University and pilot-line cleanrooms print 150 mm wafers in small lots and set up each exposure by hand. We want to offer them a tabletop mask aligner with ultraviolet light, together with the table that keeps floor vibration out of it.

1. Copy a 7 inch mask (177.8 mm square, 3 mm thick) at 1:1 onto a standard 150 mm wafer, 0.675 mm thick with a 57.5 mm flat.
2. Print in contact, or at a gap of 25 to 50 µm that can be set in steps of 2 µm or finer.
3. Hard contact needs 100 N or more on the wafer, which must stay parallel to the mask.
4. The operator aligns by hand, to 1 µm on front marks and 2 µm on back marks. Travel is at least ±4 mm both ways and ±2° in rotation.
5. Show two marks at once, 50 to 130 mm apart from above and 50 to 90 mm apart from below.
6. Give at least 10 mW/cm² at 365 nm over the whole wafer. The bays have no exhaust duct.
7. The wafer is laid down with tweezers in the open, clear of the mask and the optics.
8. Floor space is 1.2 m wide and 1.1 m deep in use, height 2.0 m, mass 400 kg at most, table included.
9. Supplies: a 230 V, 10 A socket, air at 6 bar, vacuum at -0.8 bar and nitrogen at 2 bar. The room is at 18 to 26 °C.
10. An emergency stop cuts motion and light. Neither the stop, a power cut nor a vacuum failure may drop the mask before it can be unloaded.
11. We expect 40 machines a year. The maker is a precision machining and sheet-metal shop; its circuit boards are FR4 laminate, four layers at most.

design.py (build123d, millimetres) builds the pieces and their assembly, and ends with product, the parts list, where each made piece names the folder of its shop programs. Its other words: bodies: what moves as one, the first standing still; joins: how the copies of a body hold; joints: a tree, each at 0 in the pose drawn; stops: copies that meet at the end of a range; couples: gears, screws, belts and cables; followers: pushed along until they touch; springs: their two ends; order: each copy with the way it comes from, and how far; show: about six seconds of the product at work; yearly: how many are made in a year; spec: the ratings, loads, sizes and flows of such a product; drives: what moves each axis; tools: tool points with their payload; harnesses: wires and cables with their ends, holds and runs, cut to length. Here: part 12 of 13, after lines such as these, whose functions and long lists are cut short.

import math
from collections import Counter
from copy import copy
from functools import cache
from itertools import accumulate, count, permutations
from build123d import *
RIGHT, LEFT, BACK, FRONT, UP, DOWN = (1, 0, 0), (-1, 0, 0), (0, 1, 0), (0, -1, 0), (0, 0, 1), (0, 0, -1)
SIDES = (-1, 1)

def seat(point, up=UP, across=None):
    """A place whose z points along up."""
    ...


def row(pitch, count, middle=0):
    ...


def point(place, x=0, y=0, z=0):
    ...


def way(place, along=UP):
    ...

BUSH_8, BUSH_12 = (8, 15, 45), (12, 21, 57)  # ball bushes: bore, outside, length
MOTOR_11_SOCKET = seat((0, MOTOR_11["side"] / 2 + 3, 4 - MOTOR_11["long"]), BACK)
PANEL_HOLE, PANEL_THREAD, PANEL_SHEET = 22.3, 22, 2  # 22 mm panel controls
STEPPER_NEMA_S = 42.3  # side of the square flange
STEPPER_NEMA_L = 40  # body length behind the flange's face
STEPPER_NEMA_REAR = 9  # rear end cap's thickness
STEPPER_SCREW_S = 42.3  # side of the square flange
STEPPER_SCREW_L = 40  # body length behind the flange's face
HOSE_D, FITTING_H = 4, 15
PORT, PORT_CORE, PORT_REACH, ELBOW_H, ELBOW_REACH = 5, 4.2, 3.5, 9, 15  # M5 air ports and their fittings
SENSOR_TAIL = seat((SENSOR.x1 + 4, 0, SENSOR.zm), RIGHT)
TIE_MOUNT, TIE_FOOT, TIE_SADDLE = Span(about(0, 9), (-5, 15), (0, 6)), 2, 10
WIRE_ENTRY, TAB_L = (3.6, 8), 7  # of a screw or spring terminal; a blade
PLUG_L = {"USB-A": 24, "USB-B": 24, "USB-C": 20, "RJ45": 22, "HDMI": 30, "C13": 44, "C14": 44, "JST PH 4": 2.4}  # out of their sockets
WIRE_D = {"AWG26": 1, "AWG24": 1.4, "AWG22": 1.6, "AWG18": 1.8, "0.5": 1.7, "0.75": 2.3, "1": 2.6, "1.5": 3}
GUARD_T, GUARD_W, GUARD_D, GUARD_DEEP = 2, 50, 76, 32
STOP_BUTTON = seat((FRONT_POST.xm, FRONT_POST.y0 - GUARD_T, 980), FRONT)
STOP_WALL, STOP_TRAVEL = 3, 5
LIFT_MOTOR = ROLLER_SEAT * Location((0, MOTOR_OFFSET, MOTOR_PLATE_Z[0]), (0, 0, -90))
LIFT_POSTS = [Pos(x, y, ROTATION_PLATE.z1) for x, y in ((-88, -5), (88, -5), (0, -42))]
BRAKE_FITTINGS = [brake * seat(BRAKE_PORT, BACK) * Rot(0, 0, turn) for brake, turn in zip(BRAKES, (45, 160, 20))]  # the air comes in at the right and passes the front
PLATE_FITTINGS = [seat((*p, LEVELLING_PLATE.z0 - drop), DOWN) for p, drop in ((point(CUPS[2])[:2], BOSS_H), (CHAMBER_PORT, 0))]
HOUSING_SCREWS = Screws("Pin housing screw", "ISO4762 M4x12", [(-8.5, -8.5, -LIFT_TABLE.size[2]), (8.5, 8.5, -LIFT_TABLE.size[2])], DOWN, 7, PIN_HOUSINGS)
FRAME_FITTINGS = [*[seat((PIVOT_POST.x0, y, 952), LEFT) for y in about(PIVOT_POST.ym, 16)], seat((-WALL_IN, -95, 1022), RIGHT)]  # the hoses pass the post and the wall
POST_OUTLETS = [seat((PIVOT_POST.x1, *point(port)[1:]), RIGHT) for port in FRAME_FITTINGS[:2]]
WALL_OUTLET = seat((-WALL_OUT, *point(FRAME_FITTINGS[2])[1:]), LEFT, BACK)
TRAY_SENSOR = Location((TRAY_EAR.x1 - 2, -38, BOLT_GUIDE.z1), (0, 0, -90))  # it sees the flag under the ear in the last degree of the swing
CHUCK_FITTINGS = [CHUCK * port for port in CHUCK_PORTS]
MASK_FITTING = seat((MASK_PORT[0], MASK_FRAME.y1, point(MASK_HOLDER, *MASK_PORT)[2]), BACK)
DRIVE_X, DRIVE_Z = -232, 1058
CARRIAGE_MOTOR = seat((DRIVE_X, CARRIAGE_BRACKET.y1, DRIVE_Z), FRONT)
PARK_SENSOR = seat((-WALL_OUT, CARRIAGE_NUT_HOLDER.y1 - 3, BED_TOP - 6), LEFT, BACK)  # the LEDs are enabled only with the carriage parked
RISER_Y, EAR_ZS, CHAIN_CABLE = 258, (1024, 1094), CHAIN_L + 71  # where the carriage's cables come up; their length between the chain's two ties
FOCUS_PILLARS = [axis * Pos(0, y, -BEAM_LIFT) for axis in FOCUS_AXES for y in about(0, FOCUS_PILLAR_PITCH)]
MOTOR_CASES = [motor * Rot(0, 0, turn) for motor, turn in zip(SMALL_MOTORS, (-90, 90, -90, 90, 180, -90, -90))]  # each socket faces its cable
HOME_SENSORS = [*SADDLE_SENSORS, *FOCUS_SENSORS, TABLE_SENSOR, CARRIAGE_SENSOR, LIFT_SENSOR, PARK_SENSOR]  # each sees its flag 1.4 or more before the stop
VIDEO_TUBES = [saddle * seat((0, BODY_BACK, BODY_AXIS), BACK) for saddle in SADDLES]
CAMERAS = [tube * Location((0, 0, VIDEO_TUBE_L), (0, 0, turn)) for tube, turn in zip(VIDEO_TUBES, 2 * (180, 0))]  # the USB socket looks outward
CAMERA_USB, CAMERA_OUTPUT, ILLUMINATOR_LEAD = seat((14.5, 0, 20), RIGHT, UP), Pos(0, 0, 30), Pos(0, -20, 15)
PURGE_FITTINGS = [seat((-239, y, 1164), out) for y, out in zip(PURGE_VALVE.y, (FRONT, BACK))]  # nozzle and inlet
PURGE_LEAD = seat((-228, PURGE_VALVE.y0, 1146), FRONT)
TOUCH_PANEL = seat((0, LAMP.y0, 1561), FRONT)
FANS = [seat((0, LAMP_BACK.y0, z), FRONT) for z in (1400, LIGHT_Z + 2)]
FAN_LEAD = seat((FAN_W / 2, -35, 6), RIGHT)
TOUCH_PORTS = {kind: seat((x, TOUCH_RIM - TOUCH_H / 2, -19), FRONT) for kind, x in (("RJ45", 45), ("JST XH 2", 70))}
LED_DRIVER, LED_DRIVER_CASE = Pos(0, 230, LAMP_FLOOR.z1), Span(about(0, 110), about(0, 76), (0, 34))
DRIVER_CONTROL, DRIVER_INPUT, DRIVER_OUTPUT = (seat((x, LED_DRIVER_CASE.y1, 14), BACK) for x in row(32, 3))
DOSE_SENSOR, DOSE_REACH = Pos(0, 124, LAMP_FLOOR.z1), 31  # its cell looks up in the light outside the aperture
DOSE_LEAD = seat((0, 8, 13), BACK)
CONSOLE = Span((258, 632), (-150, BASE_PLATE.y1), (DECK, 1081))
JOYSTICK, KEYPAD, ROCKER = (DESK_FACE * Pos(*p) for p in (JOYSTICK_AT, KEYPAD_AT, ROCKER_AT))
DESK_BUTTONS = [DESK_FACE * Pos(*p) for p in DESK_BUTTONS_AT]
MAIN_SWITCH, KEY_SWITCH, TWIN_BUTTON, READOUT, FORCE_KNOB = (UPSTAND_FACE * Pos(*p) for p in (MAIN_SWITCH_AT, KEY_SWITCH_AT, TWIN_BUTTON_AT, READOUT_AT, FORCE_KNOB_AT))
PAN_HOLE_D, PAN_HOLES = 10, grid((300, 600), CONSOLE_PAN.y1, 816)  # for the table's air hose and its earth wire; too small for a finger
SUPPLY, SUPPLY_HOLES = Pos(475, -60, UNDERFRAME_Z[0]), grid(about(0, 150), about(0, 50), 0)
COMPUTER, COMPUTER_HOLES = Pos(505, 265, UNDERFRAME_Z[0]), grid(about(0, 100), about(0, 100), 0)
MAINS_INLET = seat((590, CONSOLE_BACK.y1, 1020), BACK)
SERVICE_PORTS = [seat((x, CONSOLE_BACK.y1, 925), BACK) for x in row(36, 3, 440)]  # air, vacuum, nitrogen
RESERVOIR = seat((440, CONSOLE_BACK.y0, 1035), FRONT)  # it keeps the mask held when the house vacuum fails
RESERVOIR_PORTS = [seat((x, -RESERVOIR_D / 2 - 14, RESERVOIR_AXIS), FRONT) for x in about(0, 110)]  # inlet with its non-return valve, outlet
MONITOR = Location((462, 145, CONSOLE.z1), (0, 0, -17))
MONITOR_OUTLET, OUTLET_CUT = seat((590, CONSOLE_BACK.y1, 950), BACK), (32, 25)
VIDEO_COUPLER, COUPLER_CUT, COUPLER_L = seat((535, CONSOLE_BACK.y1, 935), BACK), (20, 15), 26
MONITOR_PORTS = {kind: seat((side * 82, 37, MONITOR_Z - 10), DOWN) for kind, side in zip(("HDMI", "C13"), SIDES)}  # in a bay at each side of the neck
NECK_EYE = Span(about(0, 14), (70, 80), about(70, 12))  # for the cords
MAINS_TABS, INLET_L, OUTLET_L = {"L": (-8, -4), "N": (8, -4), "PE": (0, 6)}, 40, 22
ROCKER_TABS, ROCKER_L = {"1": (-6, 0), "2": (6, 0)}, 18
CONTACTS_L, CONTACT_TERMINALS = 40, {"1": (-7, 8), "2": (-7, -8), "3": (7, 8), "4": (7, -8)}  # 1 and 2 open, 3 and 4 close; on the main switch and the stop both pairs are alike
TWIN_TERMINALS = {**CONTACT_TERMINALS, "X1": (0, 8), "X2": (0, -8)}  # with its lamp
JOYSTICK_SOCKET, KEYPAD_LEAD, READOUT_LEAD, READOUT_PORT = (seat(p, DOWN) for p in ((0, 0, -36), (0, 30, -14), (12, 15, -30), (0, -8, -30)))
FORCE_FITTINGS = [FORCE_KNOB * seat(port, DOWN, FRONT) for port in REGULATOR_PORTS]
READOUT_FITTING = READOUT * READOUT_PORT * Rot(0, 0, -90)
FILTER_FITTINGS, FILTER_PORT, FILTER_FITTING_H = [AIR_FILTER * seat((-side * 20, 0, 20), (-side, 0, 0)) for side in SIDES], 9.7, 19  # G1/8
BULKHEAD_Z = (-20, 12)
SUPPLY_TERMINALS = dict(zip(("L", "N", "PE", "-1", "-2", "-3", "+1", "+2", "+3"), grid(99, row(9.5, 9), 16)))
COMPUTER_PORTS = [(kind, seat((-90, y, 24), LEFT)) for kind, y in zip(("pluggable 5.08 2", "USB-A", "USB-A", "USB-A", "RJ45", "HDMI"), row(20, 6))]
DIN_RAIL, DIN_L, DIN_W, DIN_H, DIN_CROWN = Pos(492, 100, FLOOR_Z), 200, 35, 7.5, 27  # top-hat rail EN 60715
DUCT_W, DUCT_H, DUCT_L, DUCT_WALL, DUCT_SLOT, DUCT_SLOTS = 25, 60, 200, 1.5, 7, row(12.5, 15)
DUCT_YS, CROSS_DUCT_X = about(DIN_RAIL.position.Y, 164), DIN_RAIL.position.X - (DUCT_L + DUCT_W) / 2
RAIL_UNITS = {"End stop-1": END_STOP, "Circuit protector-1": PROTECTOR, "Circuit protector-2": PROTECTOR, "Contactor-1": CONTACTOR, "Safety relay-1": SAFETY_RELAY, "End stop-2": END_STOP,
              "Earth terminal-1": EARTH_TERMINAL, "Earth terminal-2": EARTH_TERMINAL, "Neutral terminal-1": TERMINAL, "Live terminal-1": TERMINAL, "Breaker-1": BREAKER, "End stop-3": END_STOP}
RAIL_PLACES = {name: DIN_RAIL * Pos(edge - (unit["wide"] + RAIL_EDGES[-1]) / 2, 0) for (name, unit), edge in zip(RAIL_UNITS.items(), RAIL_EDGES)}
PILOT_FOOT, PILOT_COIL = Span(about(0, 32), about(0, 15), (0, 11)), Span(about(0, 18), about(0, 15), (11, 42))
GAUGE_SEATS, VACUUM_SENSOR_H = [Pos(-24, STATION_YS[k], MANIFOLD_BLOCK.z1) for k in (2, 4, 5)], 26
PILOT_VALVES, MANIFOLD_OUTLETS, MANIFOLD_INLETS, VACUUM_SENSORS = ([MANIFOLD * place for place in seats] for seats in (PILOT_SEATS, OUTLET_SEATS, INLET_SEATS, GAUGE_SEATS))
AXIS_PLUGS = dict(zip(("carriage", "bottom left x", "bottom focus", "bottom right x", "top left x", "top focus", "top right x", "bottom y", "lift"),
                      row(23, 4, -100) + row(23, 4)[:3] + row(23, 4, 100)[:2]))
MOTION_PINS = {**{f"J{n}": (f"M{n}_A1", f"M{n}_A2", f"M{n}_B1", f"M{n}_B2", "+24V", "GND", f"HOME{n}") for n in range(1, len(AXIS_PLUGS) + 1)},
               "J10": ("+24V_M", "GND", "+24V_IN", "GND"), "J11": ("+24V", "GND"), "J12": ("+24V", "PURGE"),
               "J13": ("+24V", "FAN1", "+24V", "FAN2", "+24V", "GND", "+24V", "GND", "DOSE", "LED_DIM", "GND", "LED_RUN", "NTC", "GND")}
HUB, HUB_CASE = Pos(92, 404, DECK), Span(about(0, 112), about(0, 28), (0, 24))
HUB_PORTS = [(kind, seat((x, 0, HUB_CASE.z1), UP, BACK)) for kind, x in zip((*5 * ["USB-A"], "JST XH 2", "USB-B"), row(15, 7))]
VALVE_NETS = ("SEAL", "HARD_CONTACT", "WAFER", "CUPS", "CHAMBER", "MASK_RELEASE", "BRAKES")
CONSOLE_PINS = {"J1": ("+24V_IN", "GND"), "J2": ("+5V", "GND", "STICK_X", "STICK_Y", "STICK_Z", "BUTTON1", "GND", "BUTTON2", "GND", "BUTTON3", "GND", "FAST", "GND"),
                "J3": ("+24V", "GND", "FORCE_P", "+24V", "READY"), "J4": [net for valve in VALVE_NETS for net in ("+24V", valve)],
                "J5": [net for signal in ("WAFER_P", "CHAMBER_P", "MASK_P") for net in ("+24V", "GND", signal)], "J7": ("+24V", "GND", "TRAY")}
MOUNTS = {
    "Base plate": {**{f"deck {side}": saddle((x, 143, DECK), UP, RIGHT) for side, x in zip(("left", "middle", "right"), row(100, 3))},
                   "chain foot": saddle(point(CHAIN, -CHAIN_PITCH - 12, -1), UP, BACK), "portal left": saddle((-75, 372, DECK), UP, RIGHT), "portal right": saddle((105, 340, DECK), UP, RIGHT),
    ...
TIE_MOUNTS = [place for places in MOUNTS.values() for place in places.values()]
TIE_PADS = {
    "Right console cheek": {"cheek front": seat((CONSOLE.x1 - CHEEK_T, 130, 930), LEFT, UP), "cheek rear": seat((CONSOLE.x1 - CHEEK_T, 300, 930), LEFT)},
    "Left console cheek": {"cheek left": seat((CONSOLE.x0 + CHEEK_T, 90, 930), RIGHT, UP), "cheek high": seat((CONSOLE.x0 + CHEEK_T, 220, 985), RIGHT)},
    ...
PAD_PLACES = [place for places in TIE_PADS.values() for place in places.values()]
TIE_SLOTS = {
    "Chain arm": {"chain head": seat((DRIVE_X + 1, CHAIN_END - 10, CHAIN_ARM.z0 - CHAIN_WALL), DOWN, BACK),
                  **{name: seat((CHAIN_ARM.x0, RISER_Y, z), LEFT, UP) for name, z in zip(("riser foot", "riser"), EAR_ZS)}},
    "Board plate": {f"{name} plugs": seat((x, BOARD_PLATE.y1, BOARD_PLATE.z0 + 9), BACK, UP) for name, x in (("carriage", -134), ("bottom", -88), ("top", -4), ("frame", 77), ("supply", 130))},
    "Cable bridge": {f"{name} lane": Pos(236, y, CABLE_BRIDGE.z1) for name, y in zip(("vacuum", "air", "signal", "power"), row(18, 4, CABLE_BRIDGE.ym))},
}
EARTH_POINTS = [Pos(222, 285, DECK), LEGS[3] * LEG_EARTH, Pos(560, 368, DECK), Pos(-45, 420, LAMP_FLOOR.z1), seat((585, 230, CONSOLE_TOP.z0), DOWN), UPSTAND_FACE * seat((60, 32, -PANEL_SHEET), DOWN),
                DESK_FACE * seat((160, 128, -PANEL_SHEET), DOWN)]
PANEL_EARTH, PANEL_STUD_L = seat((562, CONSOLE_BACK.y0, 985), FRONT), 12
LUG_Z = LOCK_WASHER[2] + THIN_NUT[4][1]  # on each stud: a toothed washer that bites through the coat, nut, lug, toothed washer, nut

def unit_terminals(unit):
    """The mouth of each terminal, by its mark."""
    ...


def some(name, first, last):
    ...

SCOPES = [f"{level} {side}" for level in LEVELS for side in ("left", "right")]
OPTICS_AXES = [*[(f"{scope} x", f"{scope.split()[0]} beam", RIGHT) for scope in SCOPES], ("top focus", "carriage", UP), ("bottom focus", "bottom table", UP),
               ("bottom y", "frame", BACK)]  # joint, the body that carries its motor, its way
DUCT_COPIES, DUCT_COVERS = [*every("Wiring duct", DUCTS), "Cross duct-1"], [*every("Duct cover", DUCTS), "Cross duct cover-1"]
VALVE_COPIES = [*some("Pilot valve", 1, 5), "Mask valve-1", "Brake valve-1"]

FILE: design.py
# 230 V, 2 A: inlet with fuse and filter > main switch > breaker > power supply and the monitor's outlet. Base, lamp house, table and the console's deck, back, top, desk and switch panel each have an earth wire.
# Steady 24 V, by the first protector: computer (3 A), console board (2 A), motion board with hub, fans and touch panel (3 A), safety circuit (1 A).
# Switched 24 V, by the contactor and the second protector: motors (4 A) and LED driver (6 A). Key and green button start the safety relay; red button and stop button drop it.
# Air, 6 bar: filter regulator > brake valve > the three brakes, and > the table's three regulators > a levelling valve each > the front pair of isolators, and each rear one.
# Nitrogen, 2 bar: force regulator (0.08 bar at most) > readout, seal valve, hard-contact valve and purge valve.
# Vacuum, -0.8 bar: non-return valve and reservoir > a valve each for wafer, suction cups, contact chamber and mask. The wafer's line and the seal's each end in a hose to the chuck.
HOLDS = {**{name: (f"Tie mount-{TIE_MOUNTS.index(place) + 1}", place * Pos(0, TIE_SADDLE, TIE_MOUNT.z1)) for places in MOUNTS.values() for name, place in places.items()},
         **{name: (f"Adhesive tie mount-{PAD_PLACES.index(place) + 1}", place * Pos(0, 0, TIE_MOUNT.z1)) for places in TIE_PADS.values() for name, place in places.items()},
         **{name: (f"{carrier}-1", place) for carrier, places in TIE_SLOTS.items() for name, place in places.items()},
         **{f"{name} bush": (f"Lift bush-{k + 1}", LIFT_POSTS[k] * seat((SIDES[k] * BUSH_8[1] / 2, 0, 27), (SIDES[k], 0, 0))) for k, name in enumerate(("left", "right"))},
         "focus pillar": ("Focus pillar-2", FOCUS_PILLARS[1] * seat((0, 4, 40), BACK, UP)),
         "neck": ("Monitor stand-1", MONITOR * seat((0, NECK_EYE.y1, NECK_EYE.zm), BACK, UP))}
MOTOR_CABLE, SENSOR_LEAD, CAMERA_CABLE, USB_CABLE = ("4x0.14 chain cable", 2.9), ("3x0.08 robot cable", 2.4), ("USB chain cable", 2.9), ("USB cable", 3.8)
PHASE_COLOURS, SENSOR_COLOURS = ("black", "green", "red", "blue"), ("brown", "blue", "black")
LIVE, NEUTRAL, EARTH = "1 mm2 brown", "1 mm2 blue", "1.5 mm2 green-yellow"
EARLY, LATE = {"after": "@valve manifold"}, {"after": "@console"}


class Harness:
    """Ends, the runs between them, and what lies in the runs. A stretch with a length hangs free; the others follow their points."""

    made = []

    def __init__(self, name, ends, after="@console"):
        self.name, self.ends, self.after = name, ends, after
        self.forks, self.tied, self.runs, self.wires, self.cables, self.strands = {}, {}, [], [], [], []
        self.made.append(self)

    def fork(self, name, at, along):
        self.forks[name] = {"at": at, "along": along}

    def run(self, *via, **how):
        marks = [k for k, item in enumerate(via) if isinstance(item, str)]
        self.runs += [{"via": via[a:b + 1], **how} for a, b in zip(marks, marks[1:])]

    def wire(self, net, first, second, size, amps=0):
        self.wires.append([net, *[end if "." in end else f"{end}.1" for end in (first, second)], size, amps])
        self.strands.append((first.split(".")[0], second.split(".")[0], WIRE_D[size.split()[0]]))

    def cable(self, kind, first, second, amps=0, nets=(), colours=(), pins=None, far_pins=None):
        """The cores go from pins at the first end to far_pins at the second; both count from 1 unless they are given."""
        cores = [[net, str(a), str(b), colour, amps] for net, a, b, colour in zip(nets, pins or count(1), far_pins or count(1), colours)]
        self.cables.append({"kind": kind[0], "d": kind[1], "from": first, "to": second, **({"cores": cores} if cores else {"amps": amps} if amps else {})})
        self.strands.append((first, second, kind[1]))

    def hose(self, colour, first, second):
        self.cable((f"{colour} PU hose 4x2.5", HOSE_D), first, second)

    def axis(self, name, motor, switch, kind=MOTOR_CABLE, amps=0.7):
        """A motor and its home switch share a plug on the motion board."""
        ref = f"J{list(AXIS_PLUGS).index(name) + 1}"
        self.ends.update({name: header("Motion", ref, keyed="numbered sleeve", fitted_in_place=True), f"{name} motor": motor, f"{name} switch": end(f"Home switch-{switch + 1}", "lead", HOME_SENSORS[switch] * SENSOR_TAIL)})
        self.cable(kind, name, f"{name} motor", amps, MOTION_PINS[ref], PHASE_COLOURS)
        self.cable(SENSOR_LEAD, name, f"{name} switch", 0.01, MOTION_PINS[ref][4:], SENSOR_COLOURS, count(5))

    def optics_axis(self, k):
        self.axis(OPTICS_AXES[k][0], end(f"Optics motor-{k + 1}", "JST PH 4", MOTOR_CASES[k] * MOTOR_11_SOCKET), k)

    def path(self, start, goal, behind=None):
        if start == goal:
            return [goal]
        onward = [b for run in self.runs for a, b in permutations((run["via"][0], run["via"][-1])) if a == start and b != behind]
        return next(([start, *rest] for name in onward if (rest := self.path(name, goal, start))), [])

    @cache
    def bundles(self):
        """Its diameter at each tie."""
        squares = Counter()
        for first, second, d in self.strands:
            squares.update({name: d * d for name in self.path(first, second) if name in HOLDS})
        return {name: math.sqrt(total) * (1 if any(total == d * d for *_, d in self.strands) else 1.2) for name, total in squares.items()}

    def tie(self, name):
        """Harnesses that share a tie lie side by side."""
        holder, place = HOLDS[name]
        widths, k = [other.bundles().get(name, 0) for other in self.made], self.made.index(self)
        return {"tie": holder, "at": point(place, 0, (sum(widths[:k]) - sum(widths[k + 1:])) / 2, widths[k] / 2), "along": way(place, RIGHT), **self.tied.get(name, {})}

    def entry(self):
        """Single wires are dressed by hand; cables and hoses spring back, and are cut to their way."""
        holds = {**{name: self.tie(name) for name in self.bundles()}, **self.forks}
        springy = [set(self.path(cable["from"], cable["to"])) for cable in self.cables]
        runs = []
        for run in self.runs:
            first, *between, last = run["via"]
            if all(isinstance(item, tuple) for item in between):
                dressed = not any({first, last} <= path for path in springy)
                length = 0 if dressed else cut_length(*[{**self.ends, **holds}[name] for name in (first, last)], between)
                run = {**run, "via": [first, length, *between, last], **({"dressed": True} if dressed else {})}
            runs.append(run)
        return {"name": self.name, "after": self.after, "ends": self.ends, "holds": holds, "runs": runs, "wires": self.wires, "cables": self.cables}


def cut_length(first, last, between):
    """From an end or hold through the points to the next, round each corner."""
    corners, leads = [Vector(p) for p in (first["at"], *between, last["at"])], []
    for node, here, onward in ((first, *corners[:2]), (last, *corners[:-3:-1])):
        out = Vector(node["out"]) if "out" in node else Vector(node["along"]) * math.copysign(1, (onward - here).dot(Vector(node["along"])))
        start = here + out * PLUG_L.get(node.get("by"), 0)
        leads.append([start, start + out * min(20, (onward - start).length / 3)])
    corners = [*leads[0], *corners[1:-1], *leads[1][::-1]]
    legs = [b - a for a, b in zip(corners, corners[1:])]
    turns = [(math.radians(a.get_angle(b)), min(a.length / 2, b.length / 2, 20)) for a, b in zip(legs, legs[1:])]
    return math.ceil(sum(leg.length for leg in legs) - sum(cut * (2 - turn / math.tan(turn / 2)) for turn, cut in turns if turn > 0.01) + 0.1)


def end(unit, by, place, **more):
    return {"on": unit, "by": by, "at": point(place), "out": way(place), "row": way(place, RIGHT), **more}


def header(board, ref, **more):
    return {"board": f"{board} board-1", "ref": ref, **more}


def port(unit, frame, socket, **more):
    return end(f"{unit}-1", socket[0], frame * socket[1], **more)


def straight(fitting, place, high=FITTING_H):
    return end(fitting, "fitting", place * seat((0, 0, high), UP if high > 0 else DOWN))


def branch(fitting, place, side=1, **more):
    """The mouth of an elbow, or one of a tee's."""
    return end(fitting, "fitting", place * seat((side * ELBOW_REACH, 0, ELBOW_H), (side, 0, 0)), **more)


def rear_terminals(unit, by, place, depth, terminals):
    back = place * seat((*[sum(v) / len(terminals) for v in zip(*terminals.values())], -depth), DOWN)
    return end(unit, by, back, pins={mark: point(place, *p, -depth) for mark, p in terminals.items()})


def contacts(unit, place, marks, panel=PANEL_SHEET):
    return rear_terminals(unit, "ferrule", place, panel + CONTACTS_L, {mark: TWIN_TERMINALS[mark] for mark in marks})


def lug(stud, place, out):
    return {"on": stud, "by": "ring M4", "at": point(place, z=LUG_Z), "out": out, "row": way(place)}


def carriage_harness():
    """All that goes through the drag chain."""
    h = Harness("Carriage", {
        **{f"camera {k}": end(f"Camera-{k}", "USB-C", CAMERAS[k - 1] * CAMERA_USB) for k in (1, 2, 3)}, **{f"hub {k}": port("USB hub", HUB, HUB_PORTS[k - 1]) for k in (1, 2, 3)},
        "purge plug": header("Motion", "J12", keyed="numbered sleeve"), "purge coil": end("Purge valve-1", "lead", PURGE_LEAD),
        "purge inlet": straight("Purge fitting-2", PURGE_FITTINGS[1]), "nitrogen": branch("Console tee-1", MANIFOLD_INLETS[0], -1, **LATE)}, "@portal")
    for k in (0, 1, 4):
        h.optics_axis(k)
    for k in (1, 2, 3):
        h.cable(CAMERA_CABLE, f"hub {k}", f"camera {k}", 0.7)
        x, y, _ = point(HUB * HUB_PORTS[k - 1][1])
        h.run("hub", (16 - 3 * k, y, 894), (16 - 3 * k, y, 955 + 4 * k), (x, y, 955 + 4 * k), f"hub {k}")
    h.cable(("white 2x0.14 robot cable", 2.6), "purge plug", "purge coil", 0.09, MOTION_PINS["J12"], SENSOR_COLOURS)
    h.hose("black", "nitrogen", "purge inlet")
    h.run("top right x motor", 52, "top right", "top middle", "top left", 103, (-160, 260, 1148), "carriage left")
    h.run("top right x switch", 72, "top middle")
    h.run("top left x switch", 80, (-66, 276, 1153), (-60, 256, 1156), "top left")
    h.run("top left x motor", 84, (-160, 260, 1163), "carriage left")
    h.run("top focus motor", (-194, 212, 1251), (-194, 212, 1205), (-194, 198, 1188), "focus pillar", (-194, 198, 1142), (-164, 215, 1142), (-164, 262, 1144), "carriage left")
    h.run("top focus switch", 125, (-10, 264, 1141), "carriage middle", "carriage left", (-255, RISER_Y, 1145), "riser", (-256, RISER_Y, DRIVE_Z), "riser foot", (-248, RISER_Y, 975), (-231, 280, 975), "chain head")
    for k, side in zip((1, 2), ("left", "right")):
        h.run(f"camera {k}", 152, (SIDES[k - 1] * 118, 284, 1164), f"{side} camera")
    h.run("left camera", (-22, 297, 1138), (-22, 267, 1141), "carriage middle")
    h.run("right camera", (15, 297, 1138), (-15, 272, 1142), "carriage middle")
    h.run("purge inlet", (-239, 215, 1164), (-255, RISER_Y, 1164), "riser")
    h.run("purge coil", 135, (-232, 85, 1140), (-246, 90, 1116), "purge", (-246, 190, 1114), (-255, RISER_Y, 1116), "riser")
    h.run("chain head", CHAIN_CABLE, "chain foot", chain=True)
    h.run("chain foot", (DRIVE_X, 160, 897), (-208, 165, 922), (-158, 185, 925), "left inside", (-150, 330, 905), (-140, 372, 897), "portal left", (-4, 372, 897), (-4, 372, 1010), (-4, 359, 1045), "top plugs", cover="ties")
    h.run("portal left", (-55, 372, 896), (-38, 404, 894), "hub")
    h.run("camera 3", 235, (-135, 340, 965), "portal left")
    for name, length in (("top left x", 55), ("top focus", 42), ("top right x", 45), ("purge plug", 62)):
        h.run("top plugs", length, name)
    h.run("chain foot", (DRIVE_X, 165, 897), (-210, 158, 914), (-160, 158, 914), (-135, 141, 893), "deck left", "deck middle", "deck right", (130, 141, 893), (160, 184, 913), "air lane",
          (280, 184, 913), (298, 113, 905), (296, 113, 808), "nitrogen")
    h.tied = {"air lane": LATE}


def bottom_harness():
    h = Harness("Bottom microscopes", {"camera": end("Camera-4", "USB-C", CAMERAS[3] * CAMERA_USB), "hub 4": port("USB hub", HUB, HUB_PORTS[3])}, "@portal")
    for k in (2, 3, 5):
        h.optics_axis(k)
        h.run("bottom plugs", 41 if k == 5 else 50, OPTICS_AXES[k][0])
    h.cable(CAMERA_CABLE, "hub 4", "camera", 0.7)
    h.run("bottom right x motor", 52, "bottom right", "bottom middle", "bottom left", 175, (-145, 330, 990), (-100, 358, 1020), "bottom plugs")
    h.run("bottom right x switch", 48, "bottom middle")
    h.run("bottom left x switch", 100, (-48, 320, 984), (-38, 301, 986), "bottom left")
    h.run("bottom left x motor", 150, (-135, 345, 1005), "bottom plugs")
    h.run("bottom focus motor", 220, (-100, 240, 1075), (-92, 325, 1040), "bottom plugs")
    h.run("bottom focus switch", 190, (-20, 345, 970), (-80, 358, 1015), "bottom plugs")
    h.run("camera", 225, (145, 325, 965), "portal right", (55, 345, 893), (60, 370, 965), (92, 404, 965), "hub 4")


def illuminator_leads():
    """Each camera feeds and dims the light of its microscope."""
    for k, (scope, tube, camera) in enumerate(zip(SCOPES, VIDEO_TUBES, CAMERAS), 1):
        h = Harness(f"{scope.capitalize()} light", {"camera": end(f"Camera-{k}", "JST GH 2", camera * CAMERA_OUTPUT), "light": end(f"Video tube-{k}", "lead", tube * ILLUMINATOR_LEAD)}, f"Camera-{k}")
        h.wire("LIGHT+", "camera.1", "light.1", "AWG26 red", 0.3)
        h.wire("LIGHT-", "camera.2", "light.2", "AWG26 black", 0.3)
        h.run("light", point(tube * ILLUMINATOR_LEAD, z=60), point(camera * CAMERA_OUTPUT, z=15), "camera")


def drive_harnesses():
    large = ("4x0.25 robot cable", 3.4)
    h = Harness("Carriage drive", {}, "@portal")
    h.axis("carriage", end("Carriage motor-1", "lead", CARRIAGE_MOTOR * seat((0, STEPPER_SCREW_S / 2, 5 - STEPPER_SCREW_L), BACK)), 7, large, 1.7)
    h.ends["park switch"] = end("Home switch-10", "lead", PARK_SENSOR * SENSOR_TAIL)  # both ends of the travel share one input
    h.cable(SENSOR_LEAD, "carriage", "park switch", 0.01, MOTION_PINS[h.ends["carriage"]["ref"]][4:], SENSOR_COLOURS, count(5))
    h.run("park switch", (-205, 330, 1088), (-209, 365, 1094), (-209, 392, 1090), "left column")
    h.run("carriage motor", (DRIVE_X, 335, 1102), (-209, 392, 1102), "left column", (-207, 392, 961), (-150, 392, 961), (-134, 357, 1040), "carriage plugs", 41, "carriage")
    h.run("carriage switch", (-210, 22, 1092), (-232, 26, 1108), (-246, 48, 1100), "steady", (-241, 44, 1030), (-234, 26, 1014), (-210, 30, 1008), "left rear", "left back",
          (-208, 345, 1005), (-208, 365, 1035), (-208, 392, 1035), "left column")
    h = Harness("Stage drives", {}, "@portal")
    h.axis("lift", end("Lift motor leads-1", "lead", LIFT_MOTOR * seat((0, -STEPPER_NEMA_S / 2 - 12, STEPPER_NEMA_REAR * 0.6 - STEPPER_NEMA_L), FRONT)), 8, large, 1.7)
    h.optics_axis(6)
    h.fork("rise", (77, 360, 965), UP)
    h.run("lift motor", 130, (-58, 45, 855), "lift front", (-45, 170, 859), (88, 280, 859), "lift rear", (88, 366, 859), (88, 366, 915), (77, 360, 945), "rise", "frame plugs", 43, "lift")
    h.run("lift switch", 85, "stage", 255, (140, 130, 940), "right inside", (162, 340, 893), "portal right", (77, 342, 893), (77, 360, 940), "rise")
    h.run("bottom y motor", (77, 358, 925), "rise")
    h.run("bottom y switch", (57, 248, 889), "table", (55, 355, 892), (77, 360, 935), "rise")
    h.run("frame plugs", 43, "bottom y")


def lamp_harness():
    pins = MOTION_PINS["J13"]
    h = Harness("Lamp house", {
        "board": header("Motion", "J13"), "leds": header("LED", "J1"), "thermistor": header("LED", "J2"), "dose": end("Dose sensor-1", "lead", DOSE_SENSOR * DOSE_LEAD),
        **{f"fan {k}": end(f"Fan frame-{k}", "lead", fan * FAN_LEAD) for k, fan in enumerate(FANS, 1)}, "touch": end("Touch panel-1", "JST XH 2", TOUCH_PANEL * TOUCH_PORTS["JST XH 2"]),
        "control": end("LED driver-1", "JST XH 3", LED_DRIVER * DRIVER_CONTROL), "current": end("LED driver-1", "pluggable 5.08 2", LED_DRIVER * DRIVER_OUTPUT, keyed="coding pin")})
    for name, first, amps in (("fan 1", 1, 0.17), ("fan 2", 3, 0.17), ("touch", 5, 0.35)):
        for k, colour in enumerate(("red", "black")):
            h.wire(pins[first + k - 1], f"board.{first + k}", f"{name}.{k + 1}", f"AWG24 {colour}", amps)
    h.cable(SENSOR_LEAD, "board", "dose", 0.01, pins[6:], SENSOR_COLOURS, count(7))
    for k, colour in enumerate(("violet", "black", "yellow")):
        h.wire(pins[9 + k], f"board.{10 + k}", f"control.{k + 1}", f"AWG26 {colour}", 0.01)
    for k, (net, colour) in enumerate((("LED+", "red"), ("LED-", "black")), 1):
        h.wire(f"{pins[11 + k]}>NTC{k}", f"board.{12 + k}", f"thermistor.{k}", "AWG26 PTFE white", 0.001)
        h.wire(net, f"current.{k}", f"leds.{k}", f"AWG18 PTFE {colour}", 4.9)
    h.fork("hole", (0, 364, 1275), UP)
    h.run("board", 70, "hole", (0, 364, 1300), (30, 372, 1290), "lamp rear", (112, 372, 1289), (113, 464, 1289), "frame low", "frame high", (113, 464, 1610), (100, 430, 1609), "bench")
    h.run("hole", (0, 364, 1298), (-32, 320, 1294), "control")
    h.run("current", (32, 300, 1294), (20, 372, 1290), "lamp rear", (112, 372, 1289), "lamp side", "lamp middle", "lamp front", 290, (114, -90, 1312), (114, -55, 1370), (112, -98, 1420), (78, -101, 1445), "touch")
    h.run("lamp side", (106, 170, 1288), (0, 170, 1293), "dose")
    h.run("frame low", (113, 464, 1365), (90, 482, 1365), "fan 1")
    h.run("frame high", (113, 466, 1627), (90, 482, 1627), "fan 2")
    h.run("bench", (100, 340, 1609), (100, 340, 1707), (20, 340, 1707), "leds")
    h.run("bench", (100, 345, 1609), (100, 345, 1716), (-20, 345, 1712), "thermistor")


class Switchgear(Harness):
    """Single wires that leave a terminal on the rail by the nearest slot, and lie in the ducts."""

    def terminal(self, unit, mark):
        """Gives the end's name, and its way into the duct."""
        name, place = f"{unit} {mark}", RAIL_PLACES[unit] * unit_terminals(RAIL_UNITS[unit])[mark]
        self.ends[name] = end(unit, "ferrule", place)
        (x, _, z), side = point(place), round(way(place)[1])
        slot, y = min((point(DIN_RAIL, offset)[0] for offset in DUCT_SLOTS), key=lambda u: abs(u - x)), DUCT_YS[side > 0]
        return name, [point(place, z=11), (slot, y - side * (DUCT_W / 2 + 2), z), (slot, y + side * self.lane(), z)]

    def lane(self):
        return row(3, 4, 2)[len(self.wires) % 4]

    def through_ducts(self, first, ways, last, back):
        (x0, y0, z0), (x1, y1, z1) = ways[-1], back[-1]
        duct = DUCT_COPIES[y0 > point(DIN_RAIL)[1]]
        if abs(y1 - y0) < DUCT_W:
            return self.run(first, *ways, *back[::-1], last, **({"in": duct} if abs(x1 - x0) > 3 * DUCT_W else {}))
        x = CROSS_DUCT_X - self.lane() + 2
        self.run(first, *ways, (x, y0, z0), (x, y1, z1), *(back[::-1] if x1 > x + DUCT_W else ()), last)

    def link(self, net, first, second, size, amps):
        (a, ways), (b, back) = self.terminal(*first), self.terminal(*second)
        self.through_ducts(a, ways, b, back)
        self.wire(net, a, b, size, amps)

    def feed(self, net, first, fork, far_end, size, amps=0):
        """Leaves the ducts at a fork."""
        name, ways = self.terminal(*first)
        inside = Vector(self.forks[fork]["at"]) - Vector(self.forks[fork]["along"]) * (DUCT_W / 2)
        self.through_ducts(name, ways[:-1] if (inside - Vector(ways[-1])).length < DUCT_SLOT else ways, fork, [tuple(inside)])
        self.wire(net, name, far_end, size, amps)

    def supply(self, net, mark, second, size, amps=0):
        """From the power supply, by the open end of the front duct."""
        place, (name, ways) = SUPPLY * Pos(SUPPLY_TERMINALS[mark]), self.terminal(*second)
        self.ends[f"supply {mark}"] = {"on": "Power supply-1", "by": "fork M4", "at": point(place), "out": RIGHT, "row": UP}
        x, y, z = point(place, 34)
        self.run(name, *ways, (x, ways[-1][1], 825 - y / 4), (x, y, z), f"supply {mark}")
        self.wire(net, name, f"supply {mark}", size, amps)


STEADY, SWITCHED, CONTACTS, RELAY, EARTHS, NEUTRALS, LIVES, MCB = "Circuit protector-1", "Circuit protector-2", "Contactor-1", "Safety relay-1", some("Earth terminal", 1, 2), "Neutral terminal-1", "Live terminal-1", "Breaker-1"
DUCT_END, DUCT_SIDE = point(DIN_RAIL, DUCT_L / 2)[0], CROSS_DUCT_X - DUCT_W / 2


def mains_harness():
    h = Switchgear("Mains", {"inlet": rear_terminals("Mains inlet-1", "spade 4.8", MAINS_INLET, INLET_L + TAB_L, MAINS_TABS),
                             "outlet": rear_terminals("Monitor outlet-1", "spade 4.8", MONITOR_OUTLET, OUTLET_L + TAB_L, MAINS_TABS),
                             "switch in": contacts("Main switch contacts-1", MAIN_SWITCH, "13"), "switch out": contacts("Main switch contacts-1", MAIN_SWITCH, "24")}, "@console back")
    h.fork("to switch", (DUCT_END, DUCT_YS[1] + 3, 825), RIGHT)
    h.fork("to back", (DUCT_END, DUCT_YS[1] + 4, 820), RIGHT)
    h.wire("L_IN", "inlet.L", "switch in.1", LIVE, 2)
    h.wire("N_IN", "inlet.N", "switch in.3", NEUTRAL, 2)
    h.feed("L_ON", (MCB, "1"), "to switch", "switch out.2", LIVE, 2)
    h.feed("N", (NEUTRALS, "3"), "to switch", "switch out.4", NEUTRAL, 2)
    h.feed("PE", (EARTHS[0], "5"), "to back", "inlet.PE", EARTH)
    h.link("L", (MCB, "2"), (LIVES, "1"), LIVE, 2)
    for net, unit, (front, back), size, amps in (("L", LIVES, "24", LIVE, 1.8), ("N", NEUTRALS, "24", NEUTRAL, 1.8), ("PE", EARTHS[0], "36", EARTH, 0)):
        h.supply(net, net, (unit, front), size, amps)
        h.feed(net, (unit, back), "to back", f"outlet.{net}", size, amps / 9)
    h.run("to switch", (604, 179, 825), (602, 150, 890), (615, 130, 905), "cheek front", (615, 130, 955), "switch out")
    h.run("to back", (604, 186, 820), (602, 200, 895), (613, 255, 930), "cheek rear", (613, 325, 930), (590, 320, 1020), "inlet")
    h.run("cheek rear", (613, 325, 930), (590, 345, 950), "outlet")
    h.run("switch in", (587, 110, 955), (605, 170, 945), (613, 260, 930), "cheek rear")


def earth_harness():
    h = Switchgear("Earth", {"base": lug("Earth stud-1", EARTH_POINTS[0], FRONT), "stand": lug("Earth stud-2", EARTH_POINTS[1], UP), "deck": lug("Earth stud-3", EARTH_POINTS[2], RIGHT),
                             "lamp": lug("Earth stud-4", EARTH_POINTS[3], RIGHT), "back": lug("Panel earth stud-1", PANEL_EARTH, DOWN),
                             "top": lug("Earth stud-5", EARTH_POINTS[4], BACK), "panel": lug("Earth stud-6", EARTH_POINTS[5], RIGHT), "desk": lug("Earth stud-7", EARTH_POINTS[6], LEFT)})
    h.fork("rear", (DUCT_END, DUCT_YS[1], 840), RIGHT)
    h.fork("side", (DUCT_SIDE, 100, 840), LEFT)
    for k, mark, fork, stud in ((1, "5", "rear", "deck"), (1, "6", "rear", "back"), (0, "2", "side", "base"), (1, "2", "side", "lamp"), (0, "4", "rear", "top"), (1, "4", "rear", "panel"),
                                (1, "1", "rear", "desk")):
        h.feed("PE", (EARTHS[k], mark), fork, stud, EARTH)
    h.run("rear", (606, 176, 844), (603, 152, 893), (615, 130, 905), "cheek front", (612, 128, 960), (550, 95, 935), point(EARTH_POINTS[5], 42, 0, 6), "panel")
    h.run("cheek front", (612, 126, 962), (610, 95, 955), (606, 40, 912), (580, 5, 902), (560, -22, 912), "desk")
    h.run("cheek rear", 260, (610, 345, 940), (590, 350, 1020), (585, 285, 1062), "top")
    h.run("rear", (603, 182, 840), (602, 215, 895), (614, 265, 936), "cheek rear", (614, 368, 900), (590, 368, 889), "deck")
    h.run("cheek rear", (614, 330, 936), (562, 385, 930), (562, 418, 945), "back")
    name, ways = h.terminal(EARTHS[1], "3")
    h.wire("PE", name, "stand", EARTH)
    h.tied = dict.fromkeys(TIE_PADS["Console floor"], EARLY)
    h.run(name, *ways, (605, DUCT_YS[0], 806), "floor front", "floor rear")
    h.run("floor rear", (600, 350, 816), PAN_HOLES[1], (600, 392, 816), (560, 392, 795), (520, 395, 760), (500, 440, 758), "slab right", cover="sleeve")
    h.run("slab right", 290, (505, 525, 720), (545, 480, 620), "stand")
    h.run("side", (350, 100, 840), (350, 110, 915), (330, 228, 915), "power lane", (212, 228, 915), (222, 258, 912), (222, 258, 889), "base")
    h.run("power lane", (162, 226, 916), "right inside", (162, 392, 925), "right column", "column top", (162, 392, 1228), (8, 384, 1228), (8, 384, 1295), (-5, 420, 1284), "lamp")


def control_harness():
    h = Switchgear("Control", {"key": contacts("Contact block-4", KEY_SWITCH, "34"), "buttons": contacts("Twin contacts-1", TWIN_BUTTON, "1234"),
                               "computer": port("Computer", COMPUTER, COMPUTER_PORTS[0]), "board": header("Console", "J1")}, "@console back")
    plus, minus, thin = "1.5 mm2 red", "1.5 mm2 black", "0.5 mm2 violet"
    h.supply("+24V_PS", "+1", (STEADY, "+"), plus, 5)
    h.supply("GND", "-1", (STEADY, "-"), minus, 5)
    h.supply("+24V_PS", "+2", (CONTACTS, "5"), plus, 9)
    h.supply("GND", "-2", (SWITCHED, "-"), minus, 9)
    h.link("+24V_POLES", (CONTACTS, "6"), (CONTACTS, "2"), plus, 9)  # two poles in series
    h.link("+24V_ON", (CONTACTS, "1"), (SWITCHED, "+"), plus, 9)
    h.link("COIL", (RELAY, "14"), (CONTACTS, "A1"), thin, 0.13)
    h.link("GND", (CONTACTS, "A2"), (RELAY, "0V"), "0.5 mm2 black", 0.13)
    h.link("GND", (STEADY, "4-"), (RELAY, "A2"), "0.5 mm2 black", 0.25)
    h.link("S34", (CONTACTS, "22"), (RELAY, "S34"), thin, 0.01)
    h.fork("to panel", (467, DUCT_YS[0] - DUCT_W / 2, 845), FRONT)
    h.feed("+24V_SAFETY", (STEADY, "4+"), "to panel", "buttons.1", "0.5 mm2 red", 0.25)
    h.feed("A1", (RELAY, "A1"), "to panel", "buttons.2", "0.5 mm2 red", 0.25)
    h.feed("S33", (RELAY, "S33"), "to panel", "key.3", thin, 0.01)
    h.wire("KEY", "key.4", "buttons.3", thin, 0.01)
    h.feed("START", (CONTACTS, "21"), "to panel", "buttons.4", thin, 0.01)
    h.fork("switches", (520, 115, 985), RIGHT)
    h.run("to panel", (467, -10, 845), (465, -10, 885), (462, 22, 915), (462, 40, 1000), "panel right", (503, 40, 1000), (503, 115, 985), "switches", 52, "buttons")
    h.run("switches", 105, "key")
    h.fork("to computer", (CROSS_DUCT_X, DUCT_YS[1] + DUCT_W / 2, 830), BACK)
    h.fork("to board", (DUCT_SIDE, 75, 845), LEFT)
    for k, (mark, colour) in enumerate(zip("+-", ("red", "black")), 1):
        h.feed(("+24V_PC", "GND")[k - 1], (STEADY, f"1{mark}"), "to computer", f"computer.{k}", f"0.5 mm2 {colour}", 1.9)
        h.feed(CONSOLE_PINS["J1"][k - 1], (STEADY, f"2{mark}"), "to board", f"board.{k}", f"0.5 mm2 {colour}", 0.7)
    h.run("to computer", 40, "computer")
    h.run("to board", 36, "board")

def supply_harness():
    """From the console to the portal and the lamp house."""
    h = Switchgear("Supply", {"board": header("Motion", "J10"), "driver": end("LED driver-1", "pluggable 5.08 2", LED_DRIVER * DRIVER_INPUT, keyed="coding pin"),
                              "hub plug": header("Motion", "J11", keyed="numbered sleeve"), "hub socket": port("USB hub", HUB, HUB_PORTS[5])})
    h.fork("side", (DUCT_SIDE, 112.5, 840), LEFT)
    for k, (mark, colour) in enumerate(zip("+-", ("red", "black"))):
        h.feed(MOTION_PINS["J10"][k], (SWITCHED, f"1{mark}"), "side", f"board.{k + 1}", f"0.5 mm2 {colour}", 3)
        h.feed(MOTION_PINS["J10"][k + 2], (STEADY, f"3{mark}"), "side", f"board.{k + 3}", f"0.5 mm2 {colour}", 1.7)
        h.feed(("+24V_LED", "GND")[k], (SWITCHED, f"2{mark}"), "side", f"driver.{k + 1}", f"0.75 mm2 {colour}", 5.3)
        h.wire(MOTION_PINS["J11"][k], f"hub plug.{k + 1}", f"hub socket.{k + 1}", f"AWG22 {colour}", 0.75)
    h.run("side", (345, 112.5, 840), (345, 120, 915), (322, 219, 915), "power lane", (160, 219, 918), "right inside", (160, 392, 925), "right column", "column top",
          (161, 392, 1224), (0, 382, 1224), (0, 380, 1305), (0, 320, 1294), "driver")
    h.run("right column", (160, 392, 1022), (130, 357, 1045), "supply plugs", 38, "board")
    h.run("hub socket", (122, 404, 960), (130, 357, 1030), "supply plugs", 42, "hub plug")


def data_harness():
    h = Harness("Data", {
        **{f"computer {k}": port("Computer", COMPUTER, COMPUTER_PORTS[k]) for k in range(1, 6)}, "keypad": end("Keypad-1", "lead", KEYPAD * KEYPAD_LEAD), "console": header("Console", "J6"),
        "uplink": port("USB hub", HUB, HUB_PORTS[6]), "hub 5": port("USB hub", HUB, HUB_PORTS[4]), "motion": header("Motion", "J14"),
        "touch": end("Touch panel-1", "RJ45", TOUCH_PANEL * TOUCH_PORTS["RJ45"]), "video": end("Video coupler-1", "HDMI", VIDEO_COUPLER * seat((0, 0, -COUPLER_L), DOWN))})
    for first, second in (("computer 1", "keypad"), ("computer 2", "console"), ("computer 3", "uplink"), ("hub 5", "motion")):
        h.cable(USB_CABLE, first, second, 0.1)
    h.cable(("grey Cat6 slim patch cable", 3.8), "computer 4", "touch")
    h.cable(("HDMI cable", 4.5), "computer 5", "video")
    h.run("computer 1", (368, 235, 821), (372, 235, 864), (380, 0, 862), (428, -26, 862), "keypad")
    h.run("computer 2", 330, (368, 255, 821), (368, 255, 870), (372, 90, 870), (348, 27, 885), "console")
    h.run("computer 3", (368, 275, 821), (368, 275, 922), (300, 204, 916), "signal lane", (160, 204, 920), "right inside", (160, 345, 925), (137, 360, 975), (137, 404, 975), "uplink")
    h.run("computer 4", (370, 295, 821), (370, 295, 926), (300, 204, 920), "signal lane")
    h.run("right inside", (162, 392, 925), "right column", "column top", (162, 392, 1220), (4, 378, 1222), (2, 376, 1303), (30, 372, 1290), "lamp rear", (112, 372, 1288),
          "lamp side", "lamp middle", "lamp front", 295, (118, -92, 1315), (119, -60, 1362), (114, -106, 1398), (55, -105, 1418), "touch")
    h.run("hub 5", 175, (107, 404, 970), (109, 367, 1040), "motion")
    h.run("computer 5", (358, 315, 821), (358, 315, 900), (535, 330, 935), "video")


def monitor_cords():
    h = Harness("Monitor cords", {"outlet": end("Monitor outlet-1", "C14", MONITOR_OUTLET * Pos(0, 0, 3)), "coupler": end("Video coupler-1", "HDMI", VIDEO_COUPLER * Pos(0, 0, 2)),
                                  **{kind: port("Monitor case", MONITOR, (kind, place)) for kind, place in MONITOR_PORTS.items()}}, "Monitor case-1")
    h.cable(("3x0.75 mains cord", 6), "outlet", "C13", 0.2, ("L", "N", "PE"), ("brown", "blue", "green-yellow"))
    h.cable(("HDMI cable", 4.5), "coupler", "HDMI")
    for side, kind in zip(SIDES, MONITOR_PORTS):
        h.run(kind, point(MONITOR, side * 80, 50, 160), point(MONITOR, side * 58, 90, 132), point(MONITOR, side * 5, 88, 108), "neck")
    for name, socket in (("outlet", MONITOR_OUTLET), ("coupler", VIDEO_COUPLER)):
        x, y, z = point(socket, z=95)
        h.run("neck", point(MONITOR, 0, 86, 22), point(MONITOR, 10, 140, 20), (x, CONSOLE.y1, CONSOLE.z1 + 8), (x, y - 30, CONSOLE.z1), (x, y, z), name)


def desk_harness():
    desk, panel = CONSOLE_PINS["J2"], CONSOLE_PINS["J3"]
    h = Harness("Desk", {"desk": header("Console", "J2", keyed="numbered sleeve"), "stick": end("Joystick base-1", "JST PH 5", JOYSTICK * JOYSTICK_SOCKET),
                         **{f"button {k}": contacts(f"Contact block-{k}", place, "34") for k, place in enumerate(DESK_BUTTONS, 1)},
                         "rocker": rear_terminals("Speed rocker-1", "spade 4.8", ROCKER, ROCKER_L + TAB_L, ROCKER_TABS), "panel": header("Console", "J3"),
                         "readout": end("Pressure readout-1", "lead", READOUT * READOUT_LEAD), "lamp": contacts("Twin contacts-1", TWIN_BUTTON, ("X1", "X2"))}, "@console back")
    far_ends = [*[f"stick.{pin}" for pin in range(1, 6)], *[f"button {k}.{pin}" for k in (1, 2, 3) for pin in "34"], "rocker.1", "rocker.2"]
    for pin, (net, far_end) in enumerate(zip(desk, far_ends), 1):
        h.wire(net, f"desk.{pin}", far_end, "AWG24 " + {"+5V": "red", "GND": "black"}.get(net, "white"), 0.03)
    h.cable(SENSOR_LEAD, "panel", "readout", 0.04, panel, SENSOR_COLOURS)
    h.wire(panel[3], "panel.4", "lamp.X1", "AWG24 red", 0.02)
    h.wire(panel[4], "panel.5", "lamp.X2", "AWG24 white", 0.02)
    h.fork("under", (322, -13, 835), UP)
    h.run("desk", "under", (322, -13, 850), (323, -85, 845), "stick")
    h.run("under", (322, -13, 880), (335, -60, 903), "desk left", (380, -60, 903), (385, -70, 882), (470, -104, 878), (482, -104, 894), "desk right")
    h.run("desk left", 140, (378, -62, 885), (410, -105, 845), "rocker")
    for k in (1, 2, 3):
        h.run("desk right", (135, 95, 130)[k - 1], (520, -100, 850), f"button {k}")
    h.run("panel", 160, (296, 13, 850), (288, 80, 885), (274, 90, 905), "cheek left", (274, 90, 1000), (290, 120, 1015), (328, 115, 1015), "readout")
    h.run("cheek left", (274, 90, 985), (352, 95, 985), (352, 39, 1000), "panel left", "panel right", 110, (510, 90, 990), "lamp")


def valve_harness():
    h = Harness("Valves", {"valves": header("Console", "J4", keyed="numbered sleeve"), "sensors": header("Console", "J5"),
                           **{valve: end(valve, "lead", place * Pos(0, 0, PILOT_COIL.z1)) for valve, place in zip(VALVE_COPIES, PILOT_VALVES)},
                           **{f"sensor {k}": end(f"Vacuum sensor-{k}", "lead", place * Pos(0, 0, VACUUM_SENSOR_H)) for k, place in enumerate(VACUUM_SENSORS, 1)}}, "@valve manifold")
    h.fork("coils", (334, 113, 882), FRONT)
    h.fork("gauges", (310, 130, 868), FRONT)
    for k, (valve, net, place) in enumerate(zip(VALVE_COPIES, VALVE_NETS, PILOT_VALVES)):
        h.wire("+24V", f"valves.{2 * k + 1}", f"{valve}.1", "AWG26 red", 0.09)
        h.wire(net, f"valves.{2 * k + 2}", f"{valve}.2", "AWG26 black", 0.09)
        h.run(valve, point(place, z=PILOT_COIL.z1 + 13 + 2 * k), "coils")
    for k, place in enumerate(VACUUM_SENSORS):
        h.cable(SENSOR_LEAD, "sensors", f"sensor {k + 1}", 0.01, CONSOLE_PINS["J5"][3 * k:], SENSOR_COLOURS, count(3 * k + 1))
        h.run(f"sensor {k + 1}", point(place, z=VACUUM_SENSOR_H + 16 + 3 * k), "gauges")
    h.run("coils", (330, 81, 882), "valves", cover="spiral")
    h.run("gauges", 95, (306, 79, 868), "sensors")


def frame_harness():
    """The seal's and the vacuum lines from the manifold, with the leads of the stop button and the tray sensor."""
    lines = {"seal": ("green", {**straight("Chuck fitting-2", CHUCK_FITTINGS[1]), "after": "@chuck"}),
             "wafer": ("black", straight("Post outlet fitting-1", POST_OUTLETS[0])), "cups": ("black", straight("Post outlet fitting-2", POST_OUTLETS[1])),
             "chamber": ("green", branch("Wall elbow-1", WALL_OUTLET)), "mask holder": ("black", branch("Mask elbow-1", MASK_FITTING))}
    h = Switchgear("Frame", {"stop": contacts("Stop contacts-1", STOP_BUTTON, "1234", GUARD_T + STOP_WALL), "tray": end("Tray sensor-1", "lead", TRAY_SENSOR * SENSOR_TAIL), "board": header("Console", "J7")})
    for k, ((name, (colour, fitting)), outlet) in enumerate(zip(lines.items(), MANIFOLD_OUTLETS), 1):
        h.ends.update({name: fitting, f"{name} valve": branch(f"Console elbow-{k}", outlet, **EARLY)})
        h.hose(colour, f"{name} valve", name)
        h.run("vacuum lane", (292, 150 + 11 * k, 918), point(outlet, 60, 0, ELBOW_H), f"{name} valve")
    h.cable((f"green {SENSOR_LEAD[0]}", SENSOR_LEAD[1]), "board", "tray", 0.01, CONSOLE_PINS["J7"], SENSOR_COLOURS)
    h.fork("side", (DUCT_SIDE, 125, 845), LEFT)
    for pin, mark in enumerate(("S11", "S12", "S21", "S22"), 1):
        h.feed(mark, (RELAY, mark), "side", f"stop.{pin}", "0.5 mm2 yellow", 0.01)
    h.run("wafer", (200, -173.5, 952), (210, -150, 928), (210, -100, 930), "right front", "right rear", (210, 168, 918), "vacuum lane")
    h.run("cups", (190, -157.5, 952), (205, -157, 928), (210, -100, 930), "right front")
    h.run("seal", 175, (52, -196, 1000), (75, -200, 972), (115, -200, 982), "post", (128, -136, 990), (160, -100, 990), (208, -100, 945), "right front")
    h.run("tray", (142, -88, 1035), (160, -100, 995), (208, -100, 945), "right front")
    h.run("chamber", "left front", "left rear")
    h.run("left rear", (-209, 135, 1005), (-205, 162, 985), (-205, 162, 935), (-160, 160, 925), (-135, 146, 895), "deck left", cover="ties")
    h.run("deck left", "deck middle", "deck right", (135, 146, 894), (160, 168, 915), "vacuum lane")
    h.run("stop", (-241.5, -100, 980), (-210, -65, 1005), "left front")
    h.run("mask holder", (140, 170, 1091), (162, 171, 1060), "mask", (160, 170, 935), (185, 168, 920), "vacuum lane")
    h.run("vacuum lane", 215, (284, 168, 915), (295, 65, 890), "board")
    h.run("deck right", (125, 146, 894), (158, 200, 913), "signal lane", (315, 200, 913), (352, 130, 905), (352, 125, 845), "side")


def stage_hoses():
    plate, frame = ([straight(f"Tube fitting-{k}", place) for k, place in enumerate(places, first)] for first, places in ((1, PLATE_FITTINGS), (3, FRAME_FITTINGS)))
    h = Harness("Stage hoses", {"cups": plate[0], "post port": frame[1], "chamber": plate[1], "wall port": frame[2]}, "Tube fitting-5")
    h.hose("blue", "post port", "cups")
    h.hose("green", "wall port", "chamber")
    h.run("cups", 215, (64, -95, 1000), (43, -150, 978), (72, -158, 953), "post port")
    h.run("chamber", 170, (-55, -73, 1000), (-90, -76, 1000), "wall port")
    h = Harness("Chuck hose", {"chuck": straight("Chuck fitting-1", CHUCK_FITTINGS[0]), "post port": frame[0]}, "@chuck")
    h.hose("blue", "post port", "chuck")
    h.run("chuck", 165, (42, -186, 1000), (40, -182, 965), (70, -175, 950), "post port")


def brake_hoses():
    front, left, right = BRAKE_FITTINGS
    h = Harness("Brake links", {"right": branch("Brake tee-2", right), "front in": branch("Brake tee-1", front, -1), "front out": branch("Brake tee-1", front), "left": branch("Brake elbow-1", left)},
                HOUSING_SCREWS.names()[-1])
    h.hose("black", "right", "front in")
    h.hose("black", "front out", "left")
    h.run("right", (118, 16, 988), "right bush", (97, -28, 989), (76, -52, 984), "front in")
    h.run("front out", (26, -100, 985), (-25, -100, 987), (-97, -28, 991), "left bush", (-118, 16, 988), "left")
    h = Harness("Brake air", {"valve": branch("Console elbow-6", MANIFOLD_OUTLETS[5], **EARLY), "brakes": branch("Brake tee-2", right, -1)}, "Cable bridge-1")
    h.hose("black", "valve", "brakes")
    h.run("brakes", 150, (140, 95, 995), (145, 125, 1025), "brake", (162, 140, 960), (162, 188, 935), (185, 188, 913), "air lane", (292, 200, 918), (290, 245, 876), "valve")
    h.tied = {"air lane": LATE}


def service_hoses():
    air, vacuum, nitrogen = (straight(f"Bulkhead fitting-{k}", place, BULKHEAD_Z[0]) for k, place in enumerate(SERVICE_PORTS, 1))
    h = Harness("Services", {
        "filter": straight("Filter fitting-2", FILTER_FITTINGS[1], FILTER_FITTING_H), "air port": straight("Bulkhead fitting-1", SERVICE_PORTS[0], BULKHEAD_Z[1]), "air": air, "vacuum": vacuum,
        "nitrogen": nitrogen, "air gallery": branch("Console tee-2", MANIFOLD_INLETS[1]), "vacuum gallery": straight("Manifold fitting-1", MANIFOLD_INLETS[2]),
        "nitrogen gallery": branch("Console tee-1", MANIFOLD_INLETS[0]), "force in": branch("Console elbow-7", FORCE_FITTINGS[0]), "force out": branch("Console tee-3", FORCE_FITTINGS[1]),
        "force tap": branch("Console tee-3", FORCE_FITTINGS[1], -1), "readout": branch("Console elbow-8", READOUT_FITTING),
        **{name: end("Vacuum reservoir-1", "fitting", RESERVOIR * port) for name, port in zip(("reservoir in", "reservoir out"), RESERVOIR_PORTS)}}, "@console back")
    h.cable(("blue PU hose 6x4", 6), "filter", "air port")
    h.run("filter", 165, (415, 470, 975), "air port")
    for line in (("black", "air", "air gallery"), ("blue", "vacuum", "reservoir in"), ("blue", "reservoir out", "vacuum gallery"),
                 ("clear", "nitrogen", "force in"), ("clear", "force out", "nitrogen gallery"), ("clear", "force tap", "readout")):
        h.hose(*line)
    for name, x in zip(("air", "nitrogen", "reservoir out"), (420, 470, 490)):
        h.run(name, (x, 366, 905), "console deck")
    h.run("vacuum", (435, 368, 930), (392, 376, 945), "reservoir in")
    h.run("console deck", (355, 358, 896), (355, 325, 890), (375, 275, 840), "air gallery")
    h.run("console deck", (345, 358, 896), (336, 325, 885), (336, 310, 808), "vacuum gallery")
    h.run("console deck", (300, 358, 900), (276, 270, 985), "cheek high", (274, 90, 985), "cheek left", (276, 88, 893), (305, 52, 897), "force in")
    h.run("force out", (335, 60, 890), (345, 107, 865), "nitrogen gallery")
    h.run("force tap", 105, (322, 108, 1025), "readout")
